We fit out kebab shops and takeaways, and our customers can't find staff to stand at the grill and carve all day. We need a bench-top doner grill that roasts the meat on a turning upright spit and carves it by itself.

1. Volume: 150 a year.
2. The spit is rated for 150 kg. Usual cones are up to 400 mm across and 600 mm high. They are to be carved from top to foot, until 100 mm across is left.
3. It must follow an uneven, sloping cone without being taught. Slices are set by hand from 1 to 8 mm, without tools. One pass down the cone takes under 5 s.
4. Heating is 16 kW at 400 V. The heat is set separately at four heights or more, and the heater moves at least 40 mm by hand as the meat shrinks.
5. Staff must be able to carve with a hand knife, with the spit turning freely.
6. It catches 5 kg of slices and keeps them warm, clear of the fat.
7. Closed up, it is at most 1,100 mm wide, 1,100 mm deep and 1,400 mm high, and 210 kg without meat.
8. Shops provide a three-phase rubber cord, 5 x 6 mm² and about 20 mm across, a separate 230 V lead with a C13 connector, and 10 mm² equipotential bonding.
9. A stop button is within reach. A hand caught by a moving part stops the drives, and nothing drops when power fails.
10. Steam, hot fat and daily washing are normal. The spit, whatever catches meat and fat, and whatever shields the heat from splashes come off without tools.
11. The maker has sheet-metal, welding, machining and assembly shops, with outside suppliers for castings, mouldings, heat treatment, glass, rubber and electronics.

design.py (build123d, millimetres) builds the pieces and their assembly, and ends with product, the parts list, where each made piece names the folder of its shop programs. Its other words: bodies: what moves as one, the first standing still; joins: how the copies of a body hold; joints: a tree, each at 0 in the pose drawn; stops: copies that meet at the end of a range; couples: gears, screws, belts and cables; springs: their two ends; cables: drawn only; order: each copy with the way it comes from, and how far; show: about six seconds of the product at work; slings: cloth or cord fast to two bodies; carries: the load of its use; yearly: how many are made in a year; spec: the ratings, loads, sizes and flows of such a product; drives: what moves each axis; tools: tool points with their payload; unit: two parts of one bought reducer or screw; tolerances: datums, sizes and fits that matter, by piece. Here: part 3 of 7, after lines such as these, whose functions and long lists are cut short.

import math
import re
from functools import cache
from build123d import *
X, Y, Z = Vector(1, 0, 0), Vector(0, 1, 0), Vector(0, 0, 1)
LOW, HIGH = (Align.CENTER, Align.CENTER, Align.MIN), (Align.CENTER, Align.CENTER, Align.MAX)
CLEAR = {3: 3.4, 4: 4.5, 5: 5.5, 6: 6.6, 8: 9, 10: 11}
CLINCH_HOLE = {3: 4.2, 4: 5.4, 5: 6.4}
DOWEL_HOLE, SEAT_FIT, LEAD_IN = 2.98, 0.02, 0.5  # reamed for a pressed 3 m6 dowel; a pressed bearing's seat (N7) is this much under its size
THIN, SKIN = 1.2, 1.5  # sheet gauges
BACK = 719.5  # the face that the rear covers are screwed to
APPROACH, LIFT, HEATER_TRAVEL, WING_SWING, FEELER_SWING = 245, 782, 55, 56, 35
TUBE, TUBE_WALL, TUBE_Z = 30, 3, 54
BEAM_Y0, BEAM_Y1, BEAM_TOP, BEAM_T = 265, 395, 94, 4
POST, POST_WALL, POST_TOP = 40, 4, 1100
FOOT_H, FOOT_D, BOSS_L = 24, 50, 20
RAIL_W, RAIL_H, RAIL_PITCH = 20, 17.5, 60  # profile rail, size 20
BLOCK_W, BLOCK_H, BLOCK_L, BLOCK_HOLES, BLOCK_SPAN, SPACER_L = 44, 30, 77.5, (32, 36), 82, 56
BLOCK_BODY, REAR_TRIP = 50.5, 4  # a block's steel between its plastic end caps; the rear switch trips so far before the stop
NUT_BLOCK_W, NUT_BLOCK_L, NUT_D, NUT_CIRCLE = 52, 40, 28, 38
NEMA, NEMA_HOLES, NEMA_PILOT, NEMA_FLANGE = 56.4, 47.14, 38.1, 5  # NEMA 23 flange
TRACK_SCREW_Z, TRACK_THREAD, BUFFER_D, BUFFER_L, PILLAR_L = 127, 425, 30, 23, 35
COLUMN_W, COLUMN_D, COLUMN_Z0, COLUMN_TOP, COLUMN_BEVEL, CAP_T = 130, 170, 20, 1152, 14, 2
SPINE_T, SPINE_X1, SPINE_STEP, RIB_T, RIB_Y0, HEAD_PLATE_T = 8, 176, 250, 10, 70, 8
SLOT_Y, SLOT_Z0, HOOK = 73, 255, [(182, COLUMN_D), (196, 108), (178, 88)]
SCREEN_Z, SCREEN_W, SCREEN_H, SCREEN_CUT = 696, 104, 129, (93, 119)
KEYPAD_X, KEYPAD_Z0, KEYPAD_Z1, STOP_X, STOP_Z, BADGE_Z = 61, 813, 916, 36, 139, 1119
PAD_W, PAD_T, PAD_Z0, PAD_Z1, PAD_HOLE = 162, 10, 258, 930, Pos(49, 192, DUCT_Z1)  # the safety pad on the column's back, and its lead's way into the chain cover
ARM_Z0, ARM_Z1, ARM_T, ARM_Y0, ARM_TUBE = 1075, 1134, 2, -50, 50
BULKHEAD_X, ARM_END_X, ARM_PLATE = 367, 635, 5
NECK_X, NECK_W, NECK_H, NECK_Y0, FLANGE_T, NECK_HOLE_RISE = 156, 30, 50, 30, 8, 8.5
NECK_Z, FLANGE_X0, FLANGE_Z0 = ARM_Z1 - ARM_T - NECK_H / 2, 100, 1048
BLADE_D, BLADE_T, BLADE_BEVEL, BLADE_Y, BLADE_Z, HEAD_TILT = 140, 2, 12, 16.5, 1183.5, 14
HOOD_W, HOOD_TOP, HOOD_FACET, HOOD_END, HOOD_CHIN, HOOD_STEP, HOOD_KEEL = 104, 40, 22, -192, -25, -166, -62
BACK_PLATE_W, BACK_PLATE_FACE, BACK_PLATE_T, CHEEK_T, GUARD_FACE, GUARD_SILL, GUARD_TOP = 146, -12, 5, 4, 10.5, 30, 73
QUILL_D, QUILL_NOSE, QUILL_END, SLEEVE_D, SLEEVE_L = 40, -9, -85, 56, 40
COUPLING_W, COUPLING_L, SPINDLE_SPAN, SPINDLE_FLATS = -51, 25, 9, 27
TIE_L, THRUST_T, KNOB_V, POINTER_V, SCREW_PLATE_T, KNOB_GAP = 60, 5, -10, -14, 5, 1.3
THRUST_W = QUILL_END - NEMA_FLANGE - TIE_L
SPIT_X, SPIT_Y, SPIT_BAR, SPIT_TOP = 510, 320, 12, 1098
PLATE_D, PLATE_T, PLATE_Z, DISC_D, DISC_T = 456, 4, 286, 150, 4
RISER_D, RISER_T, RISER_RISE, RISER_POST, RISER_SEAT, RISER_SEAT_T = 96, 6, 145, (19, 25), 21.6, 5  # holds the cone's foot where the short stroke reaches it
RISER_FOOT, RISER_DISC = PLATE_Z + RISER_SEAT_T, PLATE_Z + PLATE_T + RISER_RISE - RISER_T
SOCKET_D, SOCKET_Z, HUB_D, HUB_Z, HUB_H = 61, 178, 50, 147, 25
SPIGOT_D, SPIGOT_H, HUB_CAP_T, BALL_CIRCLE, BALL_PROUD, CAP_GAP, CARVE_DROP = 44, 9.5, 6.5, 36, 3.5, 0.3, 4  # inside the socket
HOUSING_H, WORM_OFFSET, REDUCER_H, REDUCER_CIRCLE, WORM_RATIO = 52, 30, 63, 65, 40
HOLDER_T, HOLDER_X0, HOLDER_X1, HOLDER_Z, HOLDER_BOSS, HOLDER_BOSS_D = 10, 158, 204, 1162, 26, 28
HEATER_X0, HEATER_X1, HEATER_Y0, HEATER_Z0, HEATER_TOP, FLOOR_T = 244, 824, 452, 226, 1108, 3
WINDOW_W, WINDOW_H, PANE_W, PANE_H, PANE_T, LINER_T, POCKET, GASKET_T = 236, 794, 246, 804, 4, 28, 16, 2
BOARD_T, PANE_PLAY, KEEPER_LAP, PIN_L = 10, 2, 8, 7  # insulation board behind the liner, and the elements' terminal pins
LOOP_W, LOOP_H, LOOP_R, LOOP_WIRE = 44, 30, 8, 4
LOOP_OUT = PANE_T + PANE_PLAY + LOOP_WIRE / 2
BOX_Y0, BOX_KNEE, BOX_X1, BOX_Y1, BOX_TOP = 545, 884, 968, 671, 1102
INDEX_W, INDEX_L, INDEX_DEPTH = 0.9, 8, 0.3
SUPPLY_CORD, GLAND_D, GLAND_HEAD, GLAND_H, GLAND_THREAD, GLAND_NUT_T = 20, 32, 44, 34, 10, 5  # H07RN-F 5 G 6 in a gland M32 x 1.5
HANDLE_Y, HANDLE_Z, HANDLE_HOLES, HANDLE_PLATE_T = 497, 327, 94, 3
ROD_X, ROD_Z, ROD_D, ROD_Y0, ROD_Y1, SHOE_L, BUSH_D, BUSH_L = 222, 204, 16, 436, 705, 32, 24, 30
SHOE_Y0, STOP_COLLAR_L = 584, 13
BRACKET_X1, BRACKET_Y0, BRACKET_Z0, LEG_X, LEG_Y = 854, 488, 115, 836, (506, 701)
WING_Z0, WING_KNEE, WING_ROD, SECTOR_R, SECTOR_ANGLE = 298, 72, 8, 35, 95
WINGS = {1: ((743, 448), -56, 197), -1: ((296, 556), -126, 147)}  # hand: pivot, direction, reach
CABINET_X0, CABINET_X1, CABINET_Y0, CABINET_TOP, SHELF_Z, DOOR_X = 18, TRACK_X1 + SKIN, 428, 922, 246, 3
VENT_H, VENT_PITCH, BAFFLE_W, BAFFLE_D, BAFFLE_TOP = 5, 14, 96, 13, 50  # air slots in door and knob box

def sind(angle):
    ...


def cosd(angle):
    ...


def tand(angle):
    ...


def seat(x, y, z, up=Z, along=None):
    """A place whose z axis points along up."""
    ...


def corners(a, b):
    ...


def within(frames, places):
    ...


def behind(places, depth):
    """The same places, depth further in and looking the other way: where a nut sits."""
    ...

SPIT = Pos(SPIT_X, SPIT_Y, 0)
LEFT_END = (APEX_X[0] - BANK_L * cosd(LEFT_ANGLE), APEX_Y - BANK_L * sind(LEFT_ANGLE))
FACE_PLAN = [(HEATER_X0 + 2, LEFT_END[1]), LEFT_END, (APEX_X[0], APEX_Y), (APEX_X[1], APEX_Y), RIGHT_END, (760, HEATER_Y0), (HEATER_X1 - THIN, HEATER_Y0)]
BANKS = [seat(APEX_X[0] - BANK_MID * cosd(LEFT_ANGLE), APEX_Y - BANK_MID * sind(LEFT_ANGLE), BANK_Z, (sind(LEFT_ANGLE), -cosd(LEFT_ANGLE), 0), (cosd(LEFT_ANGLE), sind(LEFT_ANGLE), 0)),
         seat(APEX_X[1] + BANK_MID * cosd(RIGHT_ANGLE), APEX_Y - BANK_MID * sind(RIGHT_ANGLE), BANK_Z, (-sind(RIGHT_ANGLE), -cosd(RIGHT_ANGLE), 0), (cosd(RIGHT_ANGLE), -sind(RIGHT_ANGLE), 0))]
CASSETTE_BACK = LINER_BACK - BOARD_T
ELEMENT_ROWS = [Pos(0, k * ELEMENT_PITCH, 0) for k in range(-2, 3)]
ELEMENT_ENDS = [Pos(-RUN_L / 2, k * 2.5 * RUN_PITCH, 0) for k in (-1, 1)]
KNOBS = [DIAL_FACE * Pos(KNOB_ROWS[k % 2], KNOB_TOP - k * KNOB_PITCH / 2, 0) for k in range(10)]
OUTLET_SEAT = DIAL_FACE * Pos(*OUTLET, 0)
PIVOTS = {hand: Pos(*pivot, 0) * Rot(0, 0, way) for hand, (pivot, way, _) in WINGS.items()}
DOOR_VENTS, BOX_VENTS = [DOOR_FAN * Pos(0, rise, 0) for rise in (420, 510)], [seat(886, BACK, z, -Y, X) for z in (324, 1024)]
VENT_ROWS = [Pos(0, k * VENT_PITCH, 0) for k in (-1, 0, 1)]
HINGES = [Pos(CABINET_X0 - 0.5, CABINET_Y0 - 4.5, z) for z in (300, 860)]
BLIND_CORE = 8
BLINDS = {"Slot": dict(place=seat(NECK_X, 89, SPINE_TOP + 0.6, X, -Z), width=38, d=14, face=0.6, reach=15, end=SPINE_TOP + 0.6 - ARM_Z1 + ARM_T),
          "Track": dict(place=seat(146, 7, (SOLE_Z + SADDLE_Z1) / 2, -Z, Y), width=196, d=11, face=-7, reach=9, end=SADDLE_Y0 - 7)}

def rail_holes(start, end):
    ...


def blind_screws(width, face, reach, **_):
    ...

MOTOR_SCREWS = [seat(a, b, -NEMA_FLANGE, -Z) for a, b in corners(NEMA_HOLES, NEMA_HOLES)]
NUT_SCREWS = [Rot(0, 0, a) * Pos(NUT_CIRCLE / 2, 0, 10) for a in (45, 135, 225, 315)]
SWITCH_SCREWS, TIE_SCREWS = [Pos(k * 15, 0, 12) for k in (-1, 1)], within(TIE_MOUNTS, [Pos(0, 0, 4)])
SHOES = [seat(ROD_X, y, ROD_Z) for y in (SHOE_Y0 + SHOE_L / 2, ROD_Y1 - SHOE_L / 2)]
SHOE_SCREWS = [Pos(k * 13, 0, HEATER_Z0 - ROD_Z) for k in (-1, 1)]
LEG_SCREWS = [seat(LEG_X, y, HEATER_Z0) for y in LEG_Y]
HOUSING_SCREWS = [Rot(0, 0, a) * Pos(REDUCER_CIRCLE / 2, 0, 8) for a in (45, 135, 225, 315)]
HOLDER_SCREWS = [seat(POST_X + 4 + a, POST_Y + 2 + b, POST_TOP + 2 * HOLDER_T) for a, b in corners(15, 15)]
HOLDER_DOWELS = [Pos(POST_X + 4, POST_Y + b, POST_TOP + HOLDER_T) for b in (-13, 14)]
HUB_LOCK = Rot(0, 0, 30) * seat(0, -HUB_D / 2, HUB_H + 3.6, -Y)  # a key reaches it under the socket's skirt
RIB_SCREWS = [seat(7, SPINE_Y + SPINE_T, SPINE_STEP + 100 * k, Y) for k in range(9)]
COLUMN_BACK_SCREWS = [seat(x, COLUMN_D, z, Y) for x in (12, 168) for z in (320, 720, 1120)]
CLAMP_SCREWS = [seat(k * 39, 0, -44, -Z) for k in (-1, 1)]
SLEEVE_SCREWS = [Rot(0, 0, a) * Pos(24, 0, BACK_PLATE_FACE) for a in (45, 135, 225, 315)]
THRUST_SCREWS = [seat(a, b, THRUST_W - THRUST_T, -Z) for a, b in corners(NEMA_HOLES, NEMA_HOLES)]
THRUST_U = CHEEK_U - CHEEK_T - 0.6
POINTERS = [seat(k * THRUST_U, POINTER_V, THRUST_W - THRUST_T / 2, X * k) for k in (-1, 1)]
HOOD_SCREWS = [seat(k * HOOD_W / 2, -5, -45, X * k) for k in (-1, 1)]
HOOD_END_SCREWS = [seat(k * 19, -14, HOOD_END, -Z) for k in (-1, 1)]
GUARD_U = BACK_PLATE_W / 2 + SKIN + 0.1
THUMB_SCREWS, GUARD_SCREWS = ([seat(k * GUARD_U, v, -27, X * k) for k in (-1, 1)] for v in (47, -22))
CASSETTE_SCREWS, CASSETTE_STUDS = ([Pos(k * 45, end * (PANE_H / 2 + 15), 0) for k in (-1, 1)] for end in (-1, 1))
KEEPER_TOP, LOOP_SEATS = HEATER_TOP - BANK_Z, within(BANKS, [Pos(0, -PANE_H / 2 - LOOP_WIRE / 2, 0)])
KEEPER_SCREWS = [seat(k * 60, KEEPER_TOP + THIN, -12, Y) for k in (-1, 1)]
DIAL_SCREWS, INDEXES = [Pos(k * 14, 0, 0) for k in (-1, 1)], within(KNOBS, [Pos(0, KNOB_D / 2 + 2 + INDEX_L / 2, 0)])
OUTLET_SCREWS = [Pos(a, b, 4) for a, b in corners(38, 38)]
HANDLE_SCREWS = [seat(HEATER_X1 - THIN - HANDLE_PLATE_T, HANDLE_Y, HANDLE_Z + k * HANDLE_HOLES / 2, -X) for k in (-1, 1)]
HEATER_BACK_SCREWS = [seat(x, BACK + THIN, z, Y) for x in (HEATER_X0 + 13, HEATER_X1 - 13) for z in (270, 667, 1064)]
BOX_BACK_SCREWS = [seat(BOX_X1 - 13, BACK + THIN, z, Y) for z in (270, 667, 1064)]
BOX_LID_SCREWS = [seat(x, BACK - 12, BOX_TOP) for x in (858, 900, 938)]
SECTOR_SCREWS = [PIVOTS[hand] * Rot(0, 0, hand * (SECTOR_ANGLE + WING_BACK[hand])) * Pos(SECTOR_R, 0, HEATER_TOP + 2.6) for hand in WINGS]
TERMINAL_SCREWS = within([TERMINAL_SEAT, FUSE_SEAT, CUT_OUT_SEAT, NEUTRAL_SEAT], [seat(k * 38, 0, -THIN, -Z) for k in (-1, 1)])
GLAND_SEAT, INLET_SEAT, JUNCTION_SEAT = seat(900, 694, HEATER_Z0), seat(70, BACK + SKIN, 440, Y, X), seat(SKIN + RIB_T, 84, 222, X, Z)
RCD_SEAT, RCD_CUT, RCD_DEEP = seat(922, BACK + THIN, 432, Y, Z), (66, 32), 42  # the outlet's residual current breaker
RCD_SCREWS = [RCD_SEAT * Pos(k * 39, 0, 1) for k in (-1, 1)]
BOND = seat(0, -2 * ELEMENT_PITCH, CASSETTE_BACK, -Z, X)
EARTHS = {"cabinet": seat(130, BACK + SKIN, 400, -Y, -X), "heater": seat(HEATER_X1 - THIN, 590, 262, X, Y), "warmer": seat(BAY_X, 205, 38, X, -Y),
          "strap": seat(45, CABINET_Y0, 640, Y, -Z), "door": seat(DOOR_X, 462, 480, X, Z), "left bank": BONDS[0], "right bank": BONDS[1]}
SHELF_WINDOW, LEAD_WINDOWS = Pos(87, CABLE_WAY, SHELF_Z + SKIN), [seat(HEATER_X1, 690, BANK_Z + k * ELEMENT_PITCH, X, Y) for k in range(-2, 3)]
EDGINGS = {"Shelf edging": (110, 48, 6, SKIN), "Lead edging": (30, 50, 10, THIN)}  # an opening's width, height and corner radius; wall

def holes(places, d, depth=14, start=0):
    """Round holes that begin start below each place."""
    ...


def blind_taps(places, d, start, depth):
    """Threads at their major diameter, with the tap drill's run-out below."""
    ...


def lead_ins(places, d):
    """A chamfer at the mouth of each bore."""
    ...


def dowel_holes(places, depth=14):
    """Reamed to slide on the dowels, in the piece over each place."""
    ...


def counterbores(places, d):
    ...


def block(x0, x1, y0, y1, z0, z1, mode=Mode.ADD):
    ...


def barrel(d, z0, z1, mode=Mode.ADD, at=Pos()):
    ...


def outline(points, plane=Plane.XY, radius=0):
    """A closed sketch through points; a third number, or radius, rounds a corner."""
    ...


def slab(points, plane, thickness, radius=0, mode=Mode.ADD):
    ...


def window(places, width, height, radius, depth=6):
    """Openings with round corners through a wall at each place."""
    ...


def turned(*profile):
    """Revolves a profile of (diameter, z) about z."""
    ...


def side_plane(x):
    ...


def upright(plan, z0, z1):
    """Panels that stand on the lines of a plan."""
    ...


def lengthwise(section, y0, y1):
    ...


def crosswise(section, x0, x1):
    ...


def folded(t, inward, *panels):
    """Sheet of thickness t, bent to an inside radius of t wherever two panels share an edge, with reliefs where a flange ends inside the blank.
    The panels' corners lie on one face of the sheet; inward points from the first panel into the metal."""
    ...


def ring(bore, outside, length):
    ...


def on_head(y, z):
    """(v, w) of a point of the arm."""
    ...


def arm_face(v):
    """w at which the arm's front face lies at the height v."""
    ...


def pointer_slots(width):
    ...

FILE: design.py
def make_hood():
    u, flat, knee, w0, w1 = HOOD_W / 2, HOOD_W / 2 - HOOD_FACET, HOOD_TOP - HOOD_FACET, HOOD_END + THIN + 0.2, BACK_PLATE_FACE - BACK_PLATE_T - 0.2
    sill = on_head(ARM_Y0, ARM_Z1)[0] + 0.5
    side = [(knee, w1), (knee, w0), (HOOD_CHIN, w0), (HOOD_CHIN, HOOD_STEP), (HOOD_KEEL, HOOD_STEP), (HOOD_KEEL, arm_face(HOOD_KEEL) - 0.3), (sill, arm_face(sill) - 0.3), (sill, w1)]
    with BuildPart() as hood:
        add(folded(THIN, -Y, [(-flat, HOOD_TOP, HOOD_END), (flat, HOOD_TOP, HOOD_END), (flat, HOOD_TOP, w1), (-flat, HOOD_TOP, w1)],
                   *upright([(-flat, HOOD_TOP), (-u, knee)], w0, w1), *upright([(flat, HOOD_TOP), (u, knee)], w0, w1), *[[(k * u, *p) for p in side] for k in (-1, 1)],
                   [(a, b, HOOD_END) for a, b in ((-flat, HOOD_TOP), (flat, HOOD_TOP), (u, knee), (u, HOOD_CHIN), (-u, HOOD_CHIN), (-u, knee))]))
        holes(HOOD_SCREWS, CLEAR[4], 3)
        holes(HOOD_END_SCREWS, CLEAR[3], 3)
        holes([seat(0, KNOB_V, HOOD_END, -Z)], 6.5, 3)
        pointer_slots(5)
    return hood.part


def make_screw_plate():  # carries the thickness screw
    with BuildPart() as plate:
        slab([(-26, -21), (26, -21), (26, 0), (-26, 0)], Plane.XY.offset(HOOD_END + THIN), SCREW_PLATE_T, 3)
        holes(HOOD_END_SCREWS, 3)
        holes([seat(0, KNOB_V, HOOD_END, -Z)], 6.1)
    return plate.part

def make_guard():  # 2.5 clear of the blade at the thickest slice
    u, w, top = GUARD_U, GUARD_FACE, GUARD_TOP
    with BuildPart() as guard:
        add(folded(SKIN, -Z, [(-u, GUARD_SILL, w), (u, GUARD_SILL, w), (u, top, w), (-u, top, w)], *crosswise([(top, w), (top, -20)], -u + 1.7, u - 1.7),
                   *[[(k * u, a, b) for a, b in ((GUARD_SILL, w), (top, w), (top, -20), (56, -35), (-31, -35), (-40, -8), (-8, w - 4))] for k in (-1, 1)]))
        holes(THUMB_SCREWS, CLEAR[5], 3)
        holes(GUARD_SCREWS, CLEAR[4], 3)
    return guard.part


def make_thumb_screw():
    with BuildPart() as screw:
        turned((0, -6.6), (3.8, -6.6), (5, -6), (5, -1.5), (3.8, -1.5), (3.8, 0), (9, 0), (9, 6), (19, 6), (20, 6.5), (20, 11.5), (19, 12), (0, 12))
    return screw.part


def make_sleeve():
    with BuildPart() as sleeve:
        turned((QUILL_D, 0), (SLEEVE_D, 0), (SLEEVE_D, -SLEEVE_L), (QUILL_D + 1.6, -SLEEVE_L), (QUILL_D, 0.8 - SLEEVE_L))
        blind_taps(within([Pos(0, 0, BACK_PLATE_T - BACK_PLATE_FACE)], SLEEVE_SCREWS), 4, BACK_PLATE_T, 9)
    return sleeve.part


def make_quill():
    d, end, bore = QUILL_D - 0.06, QUILL_END, 28 - SEAT_FIT
    with BuildPart() as quill:
        turned((29, QUILL_NOSE), (d - 1, QUILL_NOSE), (d, QUILL_NOSE - 0.5), (d, end + 8), (76, end + 8), (76, end), (NEMA_PILOT + 0.1, end), (NEMA_PILOT + 0.1, end + 2),
               (29, end + 2), (bore, end + 2.5), (bore, -25 - SPINDLE_SPAN), (24, -25 - SPINDLE_SPAN), (24, -25), (bore, -25), (bore, QUILL_NOSE - 0.5))
        for k in (-1, 1):
            block(-40, 40, *sorted((k * 28.5, k * 40)), end, end + 8, Mode.SUBTRACT)
        holes(within([Pos(0, 0, end)], MOTOR_SCREWS), 5, 14)
        holes([seat(0, d / 2, COUPLING_W - w, Y) for w in (4.5, COUPLING_L - 4.5)], 6, 10)  # a key reaches the screws of both coupling hubs
    return quill.part


def make_spindle():
    with BuildPart() as spindle:
        turned((0, -61), (7.2, -61), (8, -60.6), (8, -50), (10.8, -50), (12, -49.4), (12, -42.2), (10.5, -42.2), (10.5, -40.6), (12, -40.6), (12, -17), (15.2, -17), (16, -16.2), (16, -6), (32, -6), (32, -BLADE_T), (11.95, -BLADE_T), (11.95, -0.2), (0, -0.2))
        blind_taps([Pos()], 6, 0.2, 11)
        holes([Pos(11.5, 0, 0)], DOWEL_HOLE, 8)
        for k in (-1, 1):  # a flat spanner behind the blade holds it while the blade screw is turned
            block(-16, 16, *sorted((k * SPINDLE_FLATS / 2, k * 17)), -6, -BLADE_T, Mode.SUBTRACT)
    return spindle.part


def make_blade(stock=0):  # the stock on both faces is ground off after hardening
    with BuildPart() as blade:
        turned((12.2, stock), (BLADE_D, stock), (BLADE_D - 2 * BLADE_T / tand(BLADE_BEVEL), -BLADE_T - stock), (12.2, -BLADE_T - stock))
        holes([Pos(11.5, 0, stock)], 3.3)
    return blade.part


def make_blade_screw():
    with BuildPart() as screw:
        turned((0, -8.7), (4.8, -8.7), (6, -8.1), (6, -1.5), (4.6, -1.5), (4.6, 0), (20, 0), (20, 2), (18, 3), (0, 3))
        block(-11, 11, -1, 1, 1.5, 3, Mode.SUBTRACT)
    return screw.part


def make_thrust_plate():
    u = THRUST_U
    with BuildPart() as plate:
        slab([(-30, 30), (-30, -6), (-u, -6), (-u, -21), (-30, -30), (30, -30), (u, -21), (u, -6), (30, -6), (30, 30)], Plane.XY.offset(THRUST_W - THRUST_T), THRUST_T, 2)
        holes(THRUST_SCREWS, CLEAR[5])
        holes([Pos(0, KNOB_V, THRUST_W)], 10)
        blind_taps(POINTERS, 3, 0, 9)
    return plate.part


def make_thickness_nut():  # z from the thrust plate toward the knob; its spigot is knurled
    with BuildPart() as nut:
        turned((6, -THRUST_T), (9.2, -THRUST_T), (10.05, 0.4 - THRUST_T), (10.05, 0), (13, 0), (13, 17), (6, 17))
    return nut.part


def make_thickness_screw():  # z from the hood's end toward the hand
    groove = -THIN - SCREW_PLATE_T - 0.1
    with BuildPart() as screw:
        turned((0, -34), (4.8, -34), (6, -33.4), (6, groove - 0.75), (5, groove - 0.75), (5, groove), (6, groove), (6, KNOB_GAP), (12, KNOB_GAP), (12, 6), (20, 6), (21, 6.5), (21, 11.5), (20, 12), (0, 12))
    return screw.part


# Spit

def make_spit_housing():  # z from the beam's top
    with BuildPart() as housing:
        turned((40, -3.5), (43, -3.5), (44, -3), (44, 0), (80, 0), (80, 8), (54, 8), (54, HOUSING_H), (48, HOUSING_H), (47 - SEAT_FIT / 2, HOUSING_H - LEAD_IN),
               (47 - SEAT_FIT / 2, 18), (47 - SEAT_FIT, 18), (47 - SEAT_FIT, 6), (40, 6))  # the taper bearing's cup sits tight; the ball bearing is a light press, and is pushed down by both rings until the cone seats
        holes(HOUSING_SCREWS, CLEAR[6])
    return housing.part


def make_spit_shaft():  # z from the beam's top
    top = HUB_Z - BEAM_TOP
    with BuildPart() as shaft:
        turned((0, -64), (13, -64), (13.96, -63.5), (13.96, 0), (19, 0), (20.01, 0.5), (20.01, 21.25), (30, 21.25), (30, 28), (25.01, 28), (25.01, top - 1), (24, top), (19.9, top), (19.9, top + 13.5), (19, top + 14), (0, top + 14))
        with BuildSketch(side_plane(4)):
            with Locations((0, -35)):
                SlotOverall(30, 5, rotation=90)  # parallel key 5 x 5
        extrude(amount=5, mode=Mode.SUBTRACT)
        holes([seat(15, 0, top + 9, X)], 5, 30)
    return shaft.part


# The cap traps all three balls. For hand carving, with the spit in place, its set screw is driven 3.5 further into the hub and the cap is turned a quarter:
# the drive balls run down two ramps of 19 degrees, and climb them again when a hook spanner turns it back
BALL_FLOOR = HUB_H + SPIGOT_H
HUB_TOP = BALL_FLOOR + HUB_CAP_T
DRIVE_BALLS = [Pos(k * BALL_CIRCLE / 2, 0, HUB_TOP + BALL_PROUD - 5) for k in (-1, 1)]
CENTRE_BALL, BOSS_D, BOSS_TOP = Pos(0, 0, HUB_TOP + BALL_PROUD - 5), 16, HUB_TOP - 2.5
POCKET_W, RAMP_TURN, CAGE_D, CAGE_MOUTH, CENTRE_CAGE, CENTRE_MOUTH, CAGE_LIP, GROOVE_L = 12, 38, 10.2, 9.8, 8.2, 7.8, 0.4, 3
BALL_CAGES = [Pos(k * BALL_CIRCLE / 2, 0, 0) for k in (-1, 1)]
BALL_RAMPS = [[Vector(BALL_CIRCLE / 2 * cosd(a - back), BALL_CIRCLE / 2 * sind(a - back), BALL_FLOOR - drop) for back, drop in ((RAMP_TURN, 0), (0, CARVE_DROP))] for a in (-90, 90)]  # top and foot
CAP_RECESS, CAP_NOTCHES, NOTCH_W, NOTCH_H = BOSS_TOP - HUB_H + 0.2, Rot(0, 0, -95), 6, 2
HUB_INDEX, INDEX_D, INDEX_H = CAP_NOTCHES * Pos(HUB_D / 2 + 0.5, 0, HUB_H), 4, 6  # a notch of the cap stands over it while the spit is driven


def ball_track(length):
    """What a ball-nosed cutter sweeps along z."""
    with BuildPart() as track:
        revolve(outline([(0, -POCKET_W / 2), (POCKET_W / 2, -POCKET_W / 2, POCKET_W / 2 - 0.01), (POCKET_W / 2, length), (0, length)], Plane.XZ), Axis.Z)
    return track.part


def make_hub():  # the cap seats on the balls' floor, and clears the shoulder
    with BuildPart() as hub:
        turned((21, 0), (58, 0), (58, 2), (HUB_D, 5), (HUB_D, HUB_H - CAP_GAP), (SPIGOT_D - 0.1, HUB_H - CAP_GAP), (SPIGOT_D - 0.1, BALL_FLOOR - LEAD_IN), (SPIGOT_D - 1.1, BALL_FLOOR), (BOSS_D - 0.4, BALL_FLOOR), (BOSS_D - 0.4, BOSS_TOP),
               (0, BOSS_TOP), (0, 15), (19, 15), (20, 14.5), (20, 0.5))
        holes([seat(30, 0, 9, X)], 5, 60)
        for top, foot in BALL_RAMPS:
            add(seat(*(foot + Z * POCKET_W / 2), top - foot) * ball_track(1.3 * (top - foot).length), mode=Mode.SUBTRACT)
        blind_taps([HUB_LOCK], 5, (HUB_D - SPIGOT_D) / 2, 14)
        holes([HUB_INDEX], INDEX_D, INDEX_H)
        low = CENTRE_BALL.position.Z - 4
        revolve(outline([(0, low), (4.01, low, 4), (4.01, HUB_TOP), (0, HUB_TOP)], Plane.XZ), Axis.Z, mode=Mode.SUBTRACT)
    return hub.part


def make_hub_cap():
    top = SPIGOT_H + HUB_CAP_T
    with BuildPart() as cap:
        turned((SPIGOT_D + 1, 0), (HUB_D, 0), (HUB_D, top - 1), (HUB_D - 2, top), (CENTRE_MOUTH, top), (CENTRE_MOUTH, top - CAGE_LIP), (CENTRE_CAGE, top - CAGE_LIP), (CENTRE_CAGE, CAP_RECESS),
               (BOSS_D, CAP_RECESS), (BOSS_D, SPIGOT_H), (SPIGOT_D, SPIGOT_H), (SPIGOT_D, LEAD_IN))
        for cage in BALL_CAGES:
            barrel(CAGE_D, 0, top - CAGE_LIP, Mode.SUBTRACT, cage)
            barrel(CAGE_MOUTH, SPIGOT_H, top, Mode.SUBTRACT, cage)
        holes([Pos(0, 0, -HUB_H) * HUB_LOCK], 5.1, 5)
        with Locations(CAP_NOTCHES):
            Box(HUB_D + 2, NOTCH_W, NOTCH_H, align=LOW, mode=Mode.SUBTRACT)
    return cap.part


SOCKET_CEILING = HUB_Z + HUB_TOP + CAP_GAP - SOCKET_Z


def make_spit_socket():  # its flared skirt finds the hub from 5 aside; grooves 3.2 deep take the drive balls
    top, ceiling, shift = PLATE_Z - DISC_T - SOCKET_Z, SOCKET_CEILING, Pos(0, 0, HUB_Z - SOCKET_Z)
    with BuildPart() as socket:
        turned((0, ceiling), (HUB_D + 1, ceiling), (HUB_D + 1, 6), (SOCKET_D - 2, 0), (SOCKET_D, 0), (SOCKET_D, top), (0, top))
        with Locations(*within([shift], DRIVE_BALLS)):
            Cylinder(5, GROOVE_L, rotation=(0, 90, 0), mode=Mode.SUBTRACT)
            with Locations((-GROOVE_L / 2, 0, 0), (GROOVE_L / 2, 0, 0)):
                Sphere(5, rotation=(0, 90, 0), mode=Mode.SUBTRACT)
        with Locations(shift * CENTRE_BALL):
            Sphere(4, rotation=(0, 90, 0), mode=Mode.SUBTRACT)
        holes([Pos(0, 0, top)], 17, 40)
    return socket.part


def make_spit_disc():
    with BuildPart() as disc:
        barrel(DISC_D, 0, DISC_T)
        Box(SPIT_BAR + 0.2, SPIT_BAR + 0.2, DISC_T, align=LOW, mode=Mode.SUBTRACT)
    return disc.part


SPIT_FOOT = PLATE_Z - DISC_T - 40


def make_spit():
    with BuildPart() as spit:
        Box(SPIT_BAR, SPIT_BAR, SPIT_TOP - SPIT_FOOT, align=LOW)
        blind_taps([Pos(0, 0, SPIT_TOP - SPIT_FOOT)], 6, 0, 12)
    return spit.part


def make_spit_point():
    with BuildPart() as point:
        turned((0, -10), (4.8, -10), (6, -9.4), (6, -1.5), (4.6, -1.5), (4.6, 0), (12, 0), (12, 2), (8, 6), (8, 19), (2, 25), (0, 25))
    return point.part


def make_riser_seat():  # 1 higher than the meat plate, which draws out round it from under the riser
    with BuildPart() as piece:
        Box(RISER_SEAT, RISER_SEAT, RISER_SEAT_T, align=LOW)
        Box(SPIT_BAR + 0.2, SPIT_BAR + 0.2, RISER_SEAT_T, align=LOW, mode=Mode.SUBTRACT)
    return piece.part


def make_riser_post():
    return ring(*RISER_POST, RISER_DISC - RISER_FOOT)


def make_riser_disc():
    return ring(18, RISER_D, RISER_T)


def make_meat_plate():
    half = RISER_SEAT / 2 + 0.2
    with BuildPart() as plate:
        barrel(PLATE_D, 0, PLATE_T)
        slab([(-half, -half), (half, -half), (half, 190), (half + 10, PLATE_D / 2), (-half - 10, PLATE_D / 2), (-half, 190)], Plane.XY, PLATE_T, mode=Mode.SUBTRACT)
        holes([Pos(0, 16 - PLATE_D / 2, PLATE_T)], 8)
    return plate.part


def make_top_holder():
    x0, x1, foot, z, t = HOLDER_X0, HOLDER_X1, POST_TOP + 2 * HOLDER_T, HOLDER_Z, 16
    with BuildPart() as holder:
        add(folded(HOLDER_T, -Z, *crosswise([(BACK, foot), (668, foot), (575, z)], x0, x1),
                   [(x0, 575, z), (x0, 520, z), (410, SPIT_Y - t, z), (SPIT_X + 9, SPIT_Y - t, z), (SPIT_X + t, SPIT_Y - 9, z), (SPIT_X + t, SPIT_Y + 9, z), (SPIT_X + 9, SPIT_Y + t, z), (424, SPIT_Y + t, z), (x1, 540, z), (x1, 575, z)]))
        holes(HOLDER_SCREWS, CLEAR[6])
        dowel_holes(HOLDER_DOWELS)
        holes([SPIT * Pos(0, 0, z)], 15)
    return holder.part


def make_holder_boss():
    with BuildPart() as boss:
        add(ring(14, HOLDER_BOSS_D, HOLDER_BOSS))
        holes([seat(HOLDER_BOSS_D / 2, 0, 17, X)], 6, HOLDER_BOSS_D / 2)
    return boss.part


def make_top_socket():  # z from the boss' top
    foot = SPIT_TOP + 8 - HOLDER_Z - HOLDER_BOSS
    with BuildPart() as socket:
        turned((0, foot + 21), (8.2, foot + 21), (8.2, foot + 1), (10.2, foot), (13, foot), (13.9, foot + 0.5), (13.9, 0), (17, 0), (25, 15), (25, 17), (23, 18), (0, 18))
    return socket.part


# Heater

WALL_TOP = HEATER_TOP - SKIN


def make_heater_face():
    with BuildPart() as face:
        add(folded(THIN, Y, *upright(FACE_PLAN, HEATER_Z0, WALL_TOP)))
        window(BANKS, WINDOW_W, WINDOW_H, 12, 2)
        holes(within(BANKS, CASSETTE_SCREWS), CLEAR[4], 3)
        holes(within(BANKS, CASSETTE_STUDS), 4, 3)
        holes(within(LOOP_SEATS, [Pos(k * LOOP_W / 2, 0, 0) for k in (-1, 1)]), LOOP_WIRE + 0.1, 3)
    return face.part


def make_heater_left():
    with BuildPart() as wall:
        add(folded(THIN, X, *upright([(HEATER_X0 + 0.8, LEFT_END[1]), (HEATER_X0 + 0.8, BACK), (HEATER_X0 + 24, BACK)], HEATER_Z0, WALL_TOP)))
        holes(HEATER_BACK_SCREWS, CLINCH_HOLE[4], 4)
    return wall.part


def make_heater_right():
    with BuildPart() as wall:
        add(folded(THIN, -X, *upright([(HEATER_X1, HEATER_Y0), (HEATER_X1, BACK), (HEATER_X1 - 24, BACK)], HEATER_Z0, WALL_TOP)))
        holes(HEATER_BACK_SCREWS, CLINCH_HOLE[4], 4)
        holes(HANDLE_SCREWS, CLEAR[6], 6)
        holes(TERMINAL_SCREWS, CLEAR[4], 3)
        holes(behind([EARTHS["heater"]], 0), 4, 3)
        window(LEAD_WINDOWS, *EDGINGS["Lead edging"][:3])  # the elements' leads
    return wall.part


def make_handle_plate():  # spreads the handle's pull over the thin wall
    with BuildPart() as plate:
        with BuildSketch(side_plane(HEATER_X1 - THIN - HANDLE_PLATE_T)):
            with Locations((HANDLE_Y, HANDLE_Z)):
                RectangleRounded(54, HANDLE_HOLES + 36, 5)
        extrude(amount=HANDLE_PLATE_T)
        holes(HANDLE_SCREWS, CLEAR[6])
    return plate.part


def heater_deck(z, thickness, right):
    """Floor or roof: the heater's plan with a lug for each wing."""
    slab([(HEATER_X0, LEFT_END[1]), *FACE_PLAN[1:-1], (HEATER_X1, HEATER_Y0), *right, (HEATER_X0, BACK)], Plane.XY.offset(z), thickness)
    for hand, pivot in PIVOTS.items():
        with BuildSketch(Plane(pivot * Pos(0, 0, z) * Rot(0, 0, hand * SECTOR_ANGLE))) as lug:
            SlotCenterPoint((14, 0), (0, 0), 18)
        extrude(lug.sketch, thickness)
    holes([pivot * Pos(0, 0, z + thickness) for pivot in PIVOTS.values()], WING_ROD + 0.3)


def make_heater_floor():
    z = HEATER_Z0 - FLOOR_T
    with BuildPart() as floor:
        heater_deck(z, FLOOR_T, [(HEATER_X1, BRACKET_Y0), (BRACKET_X1, BRACKET_Y0, 3), (BRACKET_X1, BOX_Y0), (BOX_KNEE, BOX_Y0), (BOX_X1, BOX_Y1), (BOX_X1, BACK)])
        block(ROD_X - 18, HEATER_X0, SHOE_Y0, ROD_Y1, z, HEATER_Z0)
        holes(within(SHOES, SHOE_SCREWS), CLEAR[5])
        holes(LEG_SCREWS, CLEAR[8])
        holes([GLAND_SEAT], GLAND_D + 0.5)  # supply gland
    return floor.part


def make_heater_roof():
    with BuildPart() as roof:
        heater_deck(WALL_TOP, SKIN, [(HEATER_X1, BACK)])
        holes(SECTOR_SCREWS, CLINCH_HOLE[5])
        holes(within(BANKS, KEEPER_SCREWS), CLINCH_HOLE[4], 4)
    return roof.part


def make_heater_back():
    with BuildPart() as back:
        block(HEATER_X0, HEATER_X1, BACK, BACK + THIN, HEATER_Z0 - FLOOR_T, HEATER_TOP)
        holes(HEATER_BACK_SCREWS, CLEAR[4])
        window([seat(534 + x, BACK, z + 14 * k, Y, X) for x in (-225, -145, 155, 235) for z in (240, 1066) for k in range(3)], 70, 5, 2.5)  # none lies behind a terminal
    return back.part


def make_cassette():
    u, v, back, lip = PANE_W / 2 + 0.5, PANE_H / 2 + 0.5, CASSETTE_BACK, 25
    with BuildPart() as pan:
        add(folded(THIN, -Z, *crosswise([(-v, back), (v, back), (v, -THIN), (v + lip, -THIN)], -u, u), *crosswise([(-v, back), (-v, -THIN), (-v - lip, -THIN)], -u, u),
                   *[panel for k in (-1, 1) for panel in lengthwise([(k * u, back), (k * u, -THIN - 0.8)], 0.3 - v, v - 0.3)]))
        holes(CASSETTE_SCREWS, CLINCH_HOLE[4], 4)
        holes(CASSETTE_STUDS, CLEAR[4], 4)
        holes(behind([BOND], 0), 4, 3)
        holes(within([Pos(), Rot(0, 0, 180)], within(ELEMENT_ROWS, ELEMENT_ENDS)), 8.5, 50)
    return pan.part


def make_pane_loop():  # the pane stands on its feet, behind its bow
    u, r = LOOP_W / 2, LOOP_WIRE
    with BuildPart() as loop:
        with BuildLine() as path:
            FilletPolyline((-u, 0, -THIN), (-u, 0, LOOP_OUT), (-u, LOOP_H, LOOP_OUT), (u, LOOP_H, LOOP_OUT), (u, 0, LOOP_OUT), (u, 0, -THIN), radius=[r, LOOP_R, LOOP_R, r])
        with BuildSketch(Plane.XY.offset(-THIN)):
            with Locations((-u, 0)):
                Circle(LOOP_WIRE / 2)
        sweep(path=path.line)
    return loop.part


def make_pane_keeper():  # the pane is lifted behind it, over the loop, and comes out foot first
    u, top, low, w = PANE_W / 2 + 0.5 + THIN, KEEPER_TOP + THIN, PANE_H / 2 - KEEPER_LAP, PANE_T + PANE_PLAY + THIN
    with BuildPart() as keeper:
        add(folded(THIN, -Z, [(-u, low, w), (u, low, w), (u, top - 4, w), (90, top - 4, w), (90, top, w), (-90, top, w), (-90, top - 4, w), (-u, top - 4, w)],
                   *crosswise([(top, w), (top, -22)], -90, 90), *[panel for k in (-1, 1) for panel in lengthwise([(k * u, w), (k * u, 0.3)], low, top - 4)]))
        holes(KEEPER_SCREWS, CLEAR[4], 3)
    return keeper.part


def make_knob_box():
    with BuildPart() as box:
        add(folded(THIN, Y, *upright([(HEATER_X1, BOX_Y0), (BOX_KNEE, BOX_Y0), (BOX_X1, BOX_Y1), (BOX_X1, BACK), (BOX_X1 - 24, BACK)], HEATER_Z0, BOX_TOP - SKIN)))
        holes(KNOBS, 10, 3)
        holes(within(KNOBS, DIAL_SCREWS), CLEAR[4], 3)
        with Locations(*INDEXES):
            Box(INDEX_W, INDEX_L, INDEX_DEPTH, align=HIGH, mode=Mode.SUBTRACT)
        holes([OUTLET_SEAT], 40, 3)
        holes(within([OUTLET_SEAT], OUTLET_SCREWS), CLEAR[3], 7)
        holes(BOX_BACK_SCREWS, CLINCH_HOLE[4], 4)
    return box.part


def make_knob_box_lid():
    with BuildPart() as lid:
        slab([(HEATER_X1, BOX_Y0), (BOX_KNEE, BOX_Y0), (BOX_X1, BOX_Y1), (BOX_X1, BACK), (HEATER_X1, BACK)], Plane.XY.offset(BOX_TOP - SKIN), SKIN)
        holes(BOX_LID_SCREWS, CLEAR[4])
    return lid.part


def make_knob_box_back():
    y, top = BACK + THIN, BOX_TOP - SKIN
    with BuildPart() as back:
        add(folded(THIN, -Y, *upright([(HEATER_X1 + 0.5, y), (BOX_X1, y)], HEATER_Z0 - FLOOR_T, top), *crosswise([(y, top), (y - 22, top)], HEATER_X1 + 3, BOX_X1 - 25)))
        holes(BOX_BACK_SCREWS, CLEAR[4], 3)
        holes(BOX_LID_SCREWS, CLINCH_HOLE[4], 4)
        window(within(BOX_VENTS, VENT_ROWS), 70, VENT_H, VENT_H / 2)  # air for the regulators
        window([RCD_SEAT], *RCD_CUT, 2)
        holes(RCD_SCREWS, CLEAR[3], 4)
    return back.part


def make_leg_bracket():
    x0, x1, y0, y1, z0, top, leg = HEATER_X1 - 1, BRACKET_X1, BRACKET_Y0, BACK, BRACKET_Z0, HEATER_Z0 - FLOOR_T, 52
    with BuildPart() as bracket:
        add(folded(3, -X, [(x1, y0, z0), (x1, y0 + leg, z0), (x1, y0 + leg, 168), (x1, y0 + leg + 12, 180), (x1, y1 - leg - 12, 180), (x1, y1 - leg, 168), (x1, y1 - leg, z0), (x1, y1, z0), (x1, y1, top), (x1, y0, top)],
                   *lengthwise([(x1, top), (x0, top)], y0, y1), *[panel for y in (y0, y1) for panel in upright([(x1, y), (x0, y)], z0, top - 3.6)]))
        holes(LEG_SCREWS, CLEAR[8])
    return bracket.part


GLIDE_T = 4
LEG_L = HEATER_Z0 - FLOOR_T - 3 - TUBE_Z - TUBE - GLIDE_T
LEG_ENDS = [Pos(0, 0, LEG_L), seat(0, 0, 0, -Z)]


def make_leg():
    with BuildPart() as leg:
        barrel(18, 0, LEG_L)
        blind_taps(LEG_ENDS, 8, 0, 18)
    return leg.part


def make_glide():
    with BuildPart() as glide:
        turned((0, -GLIDE_T), (16, -GLIDE_T), (18, 1 - GLIDE_T), (18, 0), (6.2, 0), (6.2, 2), (8, 2), (8, 15.2), (6.4, 16), (0, 16))
    return glide.part


def make_shoe():
    with BuildPart() as shoe:
        block(-20, 20, -SHOE_L / 2, SHOE_L / 2, -17, HEATER_Z0 - FLOOR_T - ROD_Z)
        holes([seat(0, -SHOE_L / 2, 0, -Y)], BUSH_D, BUSH_L)
        holes([seat(0, -SHOE_L / 2, 0, -Y)], ROD_D + 2, SHOE_L)
        lead_ins([seat(0, -SHOE_L / 2, 0, -Y)], BUSH_D)
        blind_taps(SHOE_SCREWS, 5, FLOOR_T, 8)
    return shoe.part


def wing(hand):
    """A heat wing about its pivot: the first panel reaches down to the floor's lug."""
    reach, root, neck = WINGS[hand][2], WING_ROD / 2, 12
    plan = [(WING_KNEE, 0), (reach, -26 * hand), (reach + 9, -14 * hand)]
    first = [(root, HEATER_Z0), (8, HEATER_Z0), (8, HEATER_Z0 + 2), (42, HEATER_Z0 + 2), (42, WING_Z0), (WING_KNEE, WING_Z0), (WING_KNEE, HEATER_TOP), (neck, HEATER_TOP), (neck, HEATER_TOP - 28), (root, HEATER_TOP - 28)]
    return folded(THIN, Y * hand, [(x, 0, z) for x, z in first], *upright(plan, WING_Z0, HEATER_TOP))


def make_right_wing():
    return wing(1)


def make_left_wing():
    return wing(-1)


def make_wing_rod():
    return ring(0, WING_ROD, HEATER_TOP - 28 - HEATER_Z0 + 12)


def make_wing_pin():
    return ring(0, WING_ROD, 14)


def make_sector():
    with BuildPart() as sector:
        with BuildSketch():
            SlotArc(CenterArc((0, 0), SECTOR_R, SECTOR_ANGLE, WING_SWING), 16)
            Polygon((0, 0), *[(SECTOR_R * cosd(a), SECTOR_R * sind(a)) for a in (SECTOR_ANGLE - 8, SECTOR_ANGLE + WING_SWING / 2, SECTOR_ANGLE + WING_SWING + 8)], align=None)
            SlotCenterPoint((17, 0), (0, 0), 18)
            SlotArc(CenterArc((0, 0), SECTOR_R, SECTOR_ANGLE + 0.2, WING_SWING - 0.4), 5.3, mode=Mode.SUBTRACT)
            Circle(WING_ROD / 2 + 0.05, mode=Mode.SUBTRACT)
        extrude(amount=1, both=True)
    return sector.part


# Standard parts

@cache
def fastener(name):
    """A standard screw, nut or stud by its name, about the face that bears on the work."""
    kind, d, length = re.match(r"(.+) M(\d+)x?(\d*)", name).groups()
    d, length = int(d), int(length or 0)
    flats = {3: 5.5, 4: 7, 5: 8, 6: 10, 8: 13, 10: 16}[d]
    with BuildPart() as part:
        if kind == "Clinch nut":
            barrel({3: 6.3, 4: 7.9, 5: 8.7}[d], 0, 1.5 if d == 3 else 2)
            barrel(CLINCH_HOLE[d], -0.9, 0)
        elif kind.endswith("stud"):
            barrel(d, 0, length)
        elif kind in ("Nut", "Hexagon bolt"):
            with BuildSketch():
                RegularPolygon(flats / 2, 6, major_radius=False)
            extrude(amount={3: 2.4, 4: 3.2, 6: 5.2, 8: 6.8, 10: 8.4}[d] if kind == "Nut" else 4)
        elif kind == "Cap screw":
            top, head = d, {3: 5.5, 4: 7, 5: 8.5, 6: 10, 8: 13, 10: 16}[d]
            turned((0, 0), (head, 0), (head, 0.9 * d), (0.9 * head, d), (0, d))
        elif kind == "Thread lock button screw":
            top, head = 0.55 * d, {3: 5.7, 4: 7.6, 5: 9.5, 6: 10.5, 8: 14}[d]
            with BuildSketch(Plane.XZ):
                with BuildLine():
                    Polyline((0.4 * d, top), (0, top), (0, 0), (head / 2, 0), (head / 2, 0.08 * d))
                    RadiusArc((head / 2, 0.08 * d), (0.4 * d, top), -0.5 * head)
                make_face()
            revolve(axis=Axis.Z)
        if kind.endswith("nut") or kind == "Nut":
            barrel(d, -1, 10, Mode.SUBTRACT)
        elif not kind.endswith("stud"):
            barrel(d, -length, 0)
        if kind.endswith("screw"):
            with BuildSketch(Plane.XY.offset(0 if kind == "Set screw" else top)):
                RegularPolygon({"Cap screw": 0.4, "Thread lock button screw": 0.31, "Set screw": 0.25}[kind] * d, 6, major_radius=False)
            extrude(amount=-0.35 * d, mode=Mode.SUBTRACT)
    return part.part


@cache
def bearing_ring(bore, outside, width, outer):
    land = bore + 0.32 * (outside - bore)
    return ring(land + 0.6, outside, width) if outer else ring(bore, land, width)


def rail_section(play):
    w, n, h = RAIL_W / 2 + play, 7.3 + play, RAIL_H
    half = [(w, 0), (w, 0.45 * h), (n, 0.58 * h), (n, 0.68 * h), (w, 0.8 * h), (w, h + play)]
    return outline(half + [(-a, b) for a, b in reversed(half)], Plane.YZ)


def profile_rail(start, end):
    with BuildPart() as rail:
        extrude(rail_section(0), (end - start) / 2, both=True)
        holes(rail_holes(start, end), 6)
        holes(rail_holes(start, end), 9.5, 9, -9)
    return rail.part

def make_rail_block():
    with BuildPart() as carriage:
        block(-BLOCK_BODY / 2, BLOCK_BODY / 2, -BLOCK_W / 2, BLOCK_W / 2, 4.6, BLOCK_H)
        block(-BLOCK_L / 2, BLOCK_L / 2, -21.3, 21.3, 4.6, BLOCK_H - 1.3)
        extrude(rail_section(0.15), BLOCK_L, both=True, mode=Mode.SUBTRACT)
        holes([Pos(a, b, BLOCK_H) for b, a in corners(*BLOCK_HOLES)], 5, 6.5)
    return carriage.part


def ball_screw(axis):
    end = axis["thread"]
    with BuildPart() as screw:
        turned((0, -51), (9, -51), (10, -50.5), (10, -36), (12, -36), (12, 0), (16, 0), (16, end - 1.5), (12.8, end - 1.5), (12.8, end), (10, end), (10, end + 6), (9, end + 6.5), (0, end + 6.5))
    return screw.part


def ball_nut(axis):
    with BuildPart() as nut:
        barrel(48, 0, 10)
        Box(48, 40, 20, mode=Mode.INTERSECT)
        barrel(NUT_D, 10 - axis["nut_l"], 0)
        barrel(16, -60, 10, Mode.SUBTRACT)
        holes([*NUT_SCREWS, Pos(NUT_CIRCLE / 2, 0, 10), Pos(-NUT_CIRCLE / 2, 0, 10)], CLEAR[5], 10)
    return nut.part


def coupling(d, length, bore):
    with BuildPart() as part:
        turned((bore, 0), (d, 0), (d, -length), (8, -length), (8, -length / 2), (bore, -length / 2 + 0.5))
        for z in (-0.36 * length, -0.64 * length):
            add(Pos(0, 0, z - 0.5) * ring(d - 6, d, 1), mode=Mode.SUBTRACT)
    return part.part


def nema_flange():
    half = NEMA / 2
    slab([(-half, -half), (half, -half), (half, half), (-half, half)], Plane.XY.offset(-NEMA_FLANGE), NEMA_FLANGE, 4)
    barrel(NEMA_PILOT, 0, 1.6)
    holes(MOTOR_SCREWS, 5.1, NEMA_FLANGE)


def stepper(length):
    with BuildPart() as case:
        block(-NEMA / 2, NEMA / 2, -NEMA / 2, NEMA / 2, -length, -NEMA_FLANGE)
        with GridLocations(NEMA, NEMA, 2, 2):
            Box(20, 20, length, align=HIGH, mode=Mode.SUBTRACT)
        nema_flange()
        barrel(8.1, -20, 2, Mode.SUBTRACT)
    return case.part


def make_motor_shaft():
    with BuildPart() as shaft:
        barrel(8, -20, 21)
        block(-4, 4, 3.5, 4, 6, 21, Mode.SUBTRACT)
    return shaft.part


def motor_end(length):
    """Brake or encoder on a stepper's back."""
    with BuildPart() as end:
        block(-NEMA / 2, NEMA / 2, -NEMA / 2, NEMA / 2, -length, 0)
        with GridLocations(NEMA, NEMA, 2, 2):
            Box(20, 20, length, align=HIGH, mode=Mode.SUBTRACT)
    return end.part


def make_blade_motor():
    with BuildPart() as case:
        barrel(NEMA, -63, -NEMA_FLANGE)
        chamfer(case.edges().group_by(Axis.Z)[0], 2)
        nema_flange()
        barrel(8.1, -20, 2, Mode.SUBTRACT)
    return case.part


def make_reducer():  # z from the output face; worm gearbox size 30
    mid, flange = -REDUCER_H / 2, seat(-55, WORM_OFFSET, -REDUCER_H / 2, X, Y)
    with BuildPart() as case:
        slab([(-40, -40), (40, -40), (40, 57), (-40, 57)], Plane.XY.offset(-REDUCER_H), REDUCER_H, 6)
        block(-55, -40, WORM_OFFSET - 29, WORM_OFFSET + 29, mid - 29, mid + 29)
        barrel(25.1, -REDUCER_H, 0, Mode.SUBTRACT)
        barrel(44, mid - 8.03, mid + 8.03, Mode.SUBTRACT)
        barrel(16.1, 0, 85, Mode.SUBTRACT, flange)
        barrel(NEMA_PILOT + 0.1, 0, 2, Mode.SUBTRACT, flange)
        holes(within([flange], MOTOR_SCREWS), 5, 10, NEMA_FLANGE)
        holes(HOUSING_SCREWS, 6, 11, 8)
    return case.part


def make_worm_wheel():
    with BuildPart() as wheel:
        barrel(25, -REDUCER_H, 0)
        barrel(43.6, -REDUCER_H / 2 - 8, -REDUCER_H / 2 + 8)
        barrel(14, -REDUCER_H, 0, Mode.SUBTRACT)
        block(0, 9.3, -2.5, 2.5, -REDUCER_H, 0, Mode.SUBTRACT)
    return wheel.part


def make_worm():
    with BuildPart() as worm:
        barrel(16, 2, 84.8)
        add(make_motor_shaft(), mode=Mode.SUBTRACT)
    return worm.part


def make_key():
    with BuildPart() as key:
        with BuildSketch(Plane.YZ):
            SlotOverall(30, 5, rotation=90)
        extrude(amount=5)
    return key.part


def ball(d):
    with BuildPart() as part:
        Sphere(d / 2)
    return part.part


def make_foot_base():
    with BuildPart() as base:
        turned((0, 0), (FOOT_D, 0), (FOOT_D, 5), (FOOT_D - 3, 8), (24, 18), (0, 18))
    return base.part


def make_foot_stud():
    with BuildPart() as stud:
        with BuildSketch(Plane.XY.offset(18)):
            RegularPolygon(6.5, 6, major_radius=False)
        extrude(amount=FOOT_H - 18)
        barrel(10, FOOT_H, FOOT_H + 62)
    return stud.part


def make_column_foot():
    with BuildPart() as foot:
        turned((0, 0), (27, 0), (27, 4), (20, 11), (20, 15), (6, 15), (6, 40), (0, 40))
    return foot.part


def make_buffer():
    with BuildPart() as buffer:
        barrel(12, 0, 15)
        barrel(4, 0, 7, Mode.SUBTRACT)
    return buffer.part


def make_bumper():
    with BuildPart() as pad:
        turned((0, 0), (12, 0), (10.1, -6), (0, -6))
    return pad.part


def make_proximity_switch():
    with BuildPart() as switch:
        Box(40, 16, 12, align=LOW)
        holes(SWITCH_SCREWS, CLEAR[4])
    return switch.part


def make_pillar():
    with BuildPart() as pillar:
        with BuildSketch():
            RegularPolygon(3.5, 6, major_radius=False)
            Circle(2, mode=Mode.SUBTRACT)
        extrude(amount=PILLAR_L)
    return pillar.part


def make_tie_mount():
    with BuildPart() as mount:
        Box(20, 12, 12, align=LOW)
        block(-10, 10, -2.5, 2.5, 8.5, 10.5, Mode.SUBTRACT)
        counterbores([Pos(0, 0, 4)], 4)
    return mount.part


def make_angle_sensor():
    with BuildPart() as sensor:
        with BuildSketch():
            SlotOverall(38, 20)
        extrude(amount=8)
        holes([Pos(k * 14, 0, 8) for k in (-1, 1)], 3)
    return sensor.part


def make_bush():
    with BuildPart() as bush:
        turned((8, -ARM_PLATE), (10, -ARM_PLATE), (10, 0), (15, 0), (15, 1), (8, 1))
    return bush.part


def make_clip():
    with BuildPart() as clip:
        add(ring(5, 11, 0.7))
        block(-2, 2, 0, 6, 0, 0.7, Mode.SUBTRACT)
    return clip.part


def make_ball_knob():
    with BuildPart() as knob:
        with Locations((0, 0, 16)):
            Sphere(13)
        barrel(14, 0, 6)
        barrel(5, 0, 11, Mode.SUBTRACT)
    return knob.part


def make_wing_screw():
    with BuildPart() as screw:
        turned((0, 0), (6, 0), (6, 18), (12, 18), (12, 26), (0, 26))
        with BuildSketch(Plane.XZ):
            with Locations((0, 30)):
                RectangleRounded(36, 13, 5)
        extrude(amount=4, both=True)
    return screw.part


def fan(size, depth, pitch, thread):
    with BuildPart() as part:
        slab([(-size / 2, -size / 2), (size / 2, -size / 2), (size / 2, size / 2), (-size / 2, size / 2)], Plane.XY, depth, 3)
        barrel(size - 3, 0, depth, Mode.SUBTRACT)
        barrel(0.4 * size, 1, depth)
        with Locations((0, 0, depth)):
            Box(size - 1, 3, 2, align=HIGH)
            Box(3, size - 1, 2, align=HIGH)
        with Locations((0, 0, depth * 0.45)):
            with PolarLocations(0.31 * size, 7):
                Box(0.28 * size, 0.14 * size, 1, rotation=(30, 0, 0))
        holes([Pos(a, b, depth) for a, b in corners(pitch, pitch)], thread, depth)
    return part.part


def mat(width, height, thickness, pitch=0):
    with BuildPart() as part:
        Box(width, height, thickness, align=LOW)
        if pitch:
            holes([Pos(a, b, thickness) for a, b in corners(pitch, pitch)], CLEAR[4])
    return part.part


def make_touch_panel():
    with BuildPart() as panel:
        with BuildSketch():
            RectangleRounded(SCREEN_W, SCREEN_H, 2)
        extrude(amount=4)
        with BuildSketch():
            RectangleRounded(SCREEN_CUT[0] - 0.4, SCREEN_CUT[1] - 0.4, 1)
        extrude(amount=-42)
        block(-39, 35, -53, 44, 3, 4, Mode.SUBTRACT)
        holes(CLAMP_SCREWS, 3, 6, 2)
    return panel.part


def make_panel_clamp():
    edge = SCREEN_CUT[0] / 2 - 0.2
    with BuildPart() as clamp:
        block(edge, edge + 6, -12, 12, -44, -SKIN)
        block(edge - 14, edge, -12, 12, -44, -42)
        holes(CLAMP_SCREWS, CLEAR[3])
    return clamp.part


def make_keypad():
    h = KEYPAD_Z1 - KEYPAD_Z0
    with BuildPart() as pad:
        with BuildSketch():
            with BuildLine():
                Polyline((-45, h - 16), (-34, 0), (34, 0), (45, h - 16))
                ThreePointArc((45, h - 16), (0, h), (-45, h - 16))
            make_face()
        extrude(amount=SKIN)
        for x, y in ((21, 70), (17, 44), (13, 19)):
            for k in (-1, 1):
                barrel(16, SKIN, SKIN + 0.8, at=Pos(k * x - 3, y, 0))
                barrel(4, SKIN, SKIN + 0.5, at=Pos(k * x + 8, y + 4, 0))
    return pad.part


def make_stop_legend():
    with BuildPart() as plate:
        with BuildSketch():
            RectangleRounded(41, 50, 3)
            Circle(11.15, mode=Mode.SUBTRACT)
        extrude(amount=1)
    return plate.part


def make_safety_pad():  # it stops the drives if a hand is caught between column and cabinet
    with BuildPart() as pad:
        block(0, PAD_W, COLUMN_D, COLUMN_D + PAD_T, PAD_Z0, PAD_Z1)
        for hinge in HINGES:
            block(0, hinge.position.X + 12, COLUMN_D, COLUMN_D + PAD_T, hinge.position.Z - 33, hinge.position.Z + 33, Mode.SUBTRACT)
        holes(RIB_SCREWS + COLUMN_BACK_SCREWS, 9, PAD_T + 4, -PAD_T - 2)
    return pad.part


def make_curtain():
    y, top = SLOT_Y + 2 + SKIN, NECK_Z - NECK_H / 2
    with BuildPart() as curtain:
        block(NECK_X - BLINDS["Slot"]["width"] / 2, SPINE_X1, y, y + 1, SPINE_STEP, top)
        block(NECK_X - NECK_W / 2, NECK_X + NECK_W / 2, y, y + 6, top - 1, top)
    return curtain.part


def blind_roller(width, d, face, reach, **_):
    """A spring roller between two feet."""
    with BuildPart() as roller:
        barrel(BLIND_CORE, -width / 2, width / 2)
        for k in (-1, 1):
            block(min(face, -2), 2.5, -2, d / 2 + 1, *sorted((k * width / 2, k * (width / 2 + SKIN))))
            block(face, face + SKIN, d / 2 + 0.3, reach + 4.5, *sorted((k * (width / 2 - 14), k * (width / 2 + SKIN))))
        holes(blind_screws(width, face, reach), CLEAR[3], SKIN)
    return roller.part


def blind(width, d, end, **_):
    """The band as it is wound up, with its end strip."""
    with BuildPart() as band:
        barrel(d, -width / 2, width / 2)
        barrel(BLIND_CORE, -width / 2, width / 2, Mode.SUBTRACT)
        block(0, end, -d / 2, 0.3 - d / 2, -width / 2, width / 2)
        block(end - 1, end, -d / 2 - 5, -d / 2, -width / 2, width / 2)
    return band.part


def unit_with_ears(length, width, height, screws, fins):
    with BuildPart() as unit:
        Box(length, width, height, align=LOW)
        Box(2 * screws[1].position.X + 10, width - 6, 2, align=LOW)
        holes(screws, CLEAR[4], 3)
        with Locations((0, width / 2, height / 2)):
            with GridLocations(length / (fins + 1), 0, fins, 1):
                Box(4, 3, 0.7 * height, mode=Mode.SUBTRACT)
    return unit.part


def din_rail(length, screws):  # top-hat rail 35 x 7.5
    half = [(12.5, 1), (12.5, 7.5), (17.5, 7.5), (17.5, 6.5), (13.5, 6.5), (13.5, 0)]
    with BuildPart() as rail:
        extrude(outline(half + [(-a, b) for a, b in reversed(half)], Plane.YZ), length / 2, both=True)
        holes(screws, CLEAR[4])
    return rail.part


def din_unit(width, height, depth):
    with BuildPart() as unit:
        block(-width / 2, width / 2, -height / 2, height / 2, 4, 0.7 * depth)
        block(-width / 2, width / 2, -22, 22, 0.7 * depth, depth)
        block(-width / 2, width / 2, -17.5, 17.5, 6.5, 7.5, Mode.SUBTRACT)
        block(-width / 2, width / 2, -15.5, 15.5, 4, 6.5, Mode.SUBTRACT)
    return unit.part


def standoff(d, length, tapped):
    with BuildPart() as post:
        with BuildSketch():
            RegularPolygon({3: 2.75, 5: 4}[d], 6, major_radius=False)
        extrude(amount=length)
        barrel(d, -6 if d == 3 else -12, 0)
        barrel(d, length - tapped, length, Mode.SUBTRACT)
    return post.part


LOCK_L = CABINET_X0 + SKIN - DOOR_X
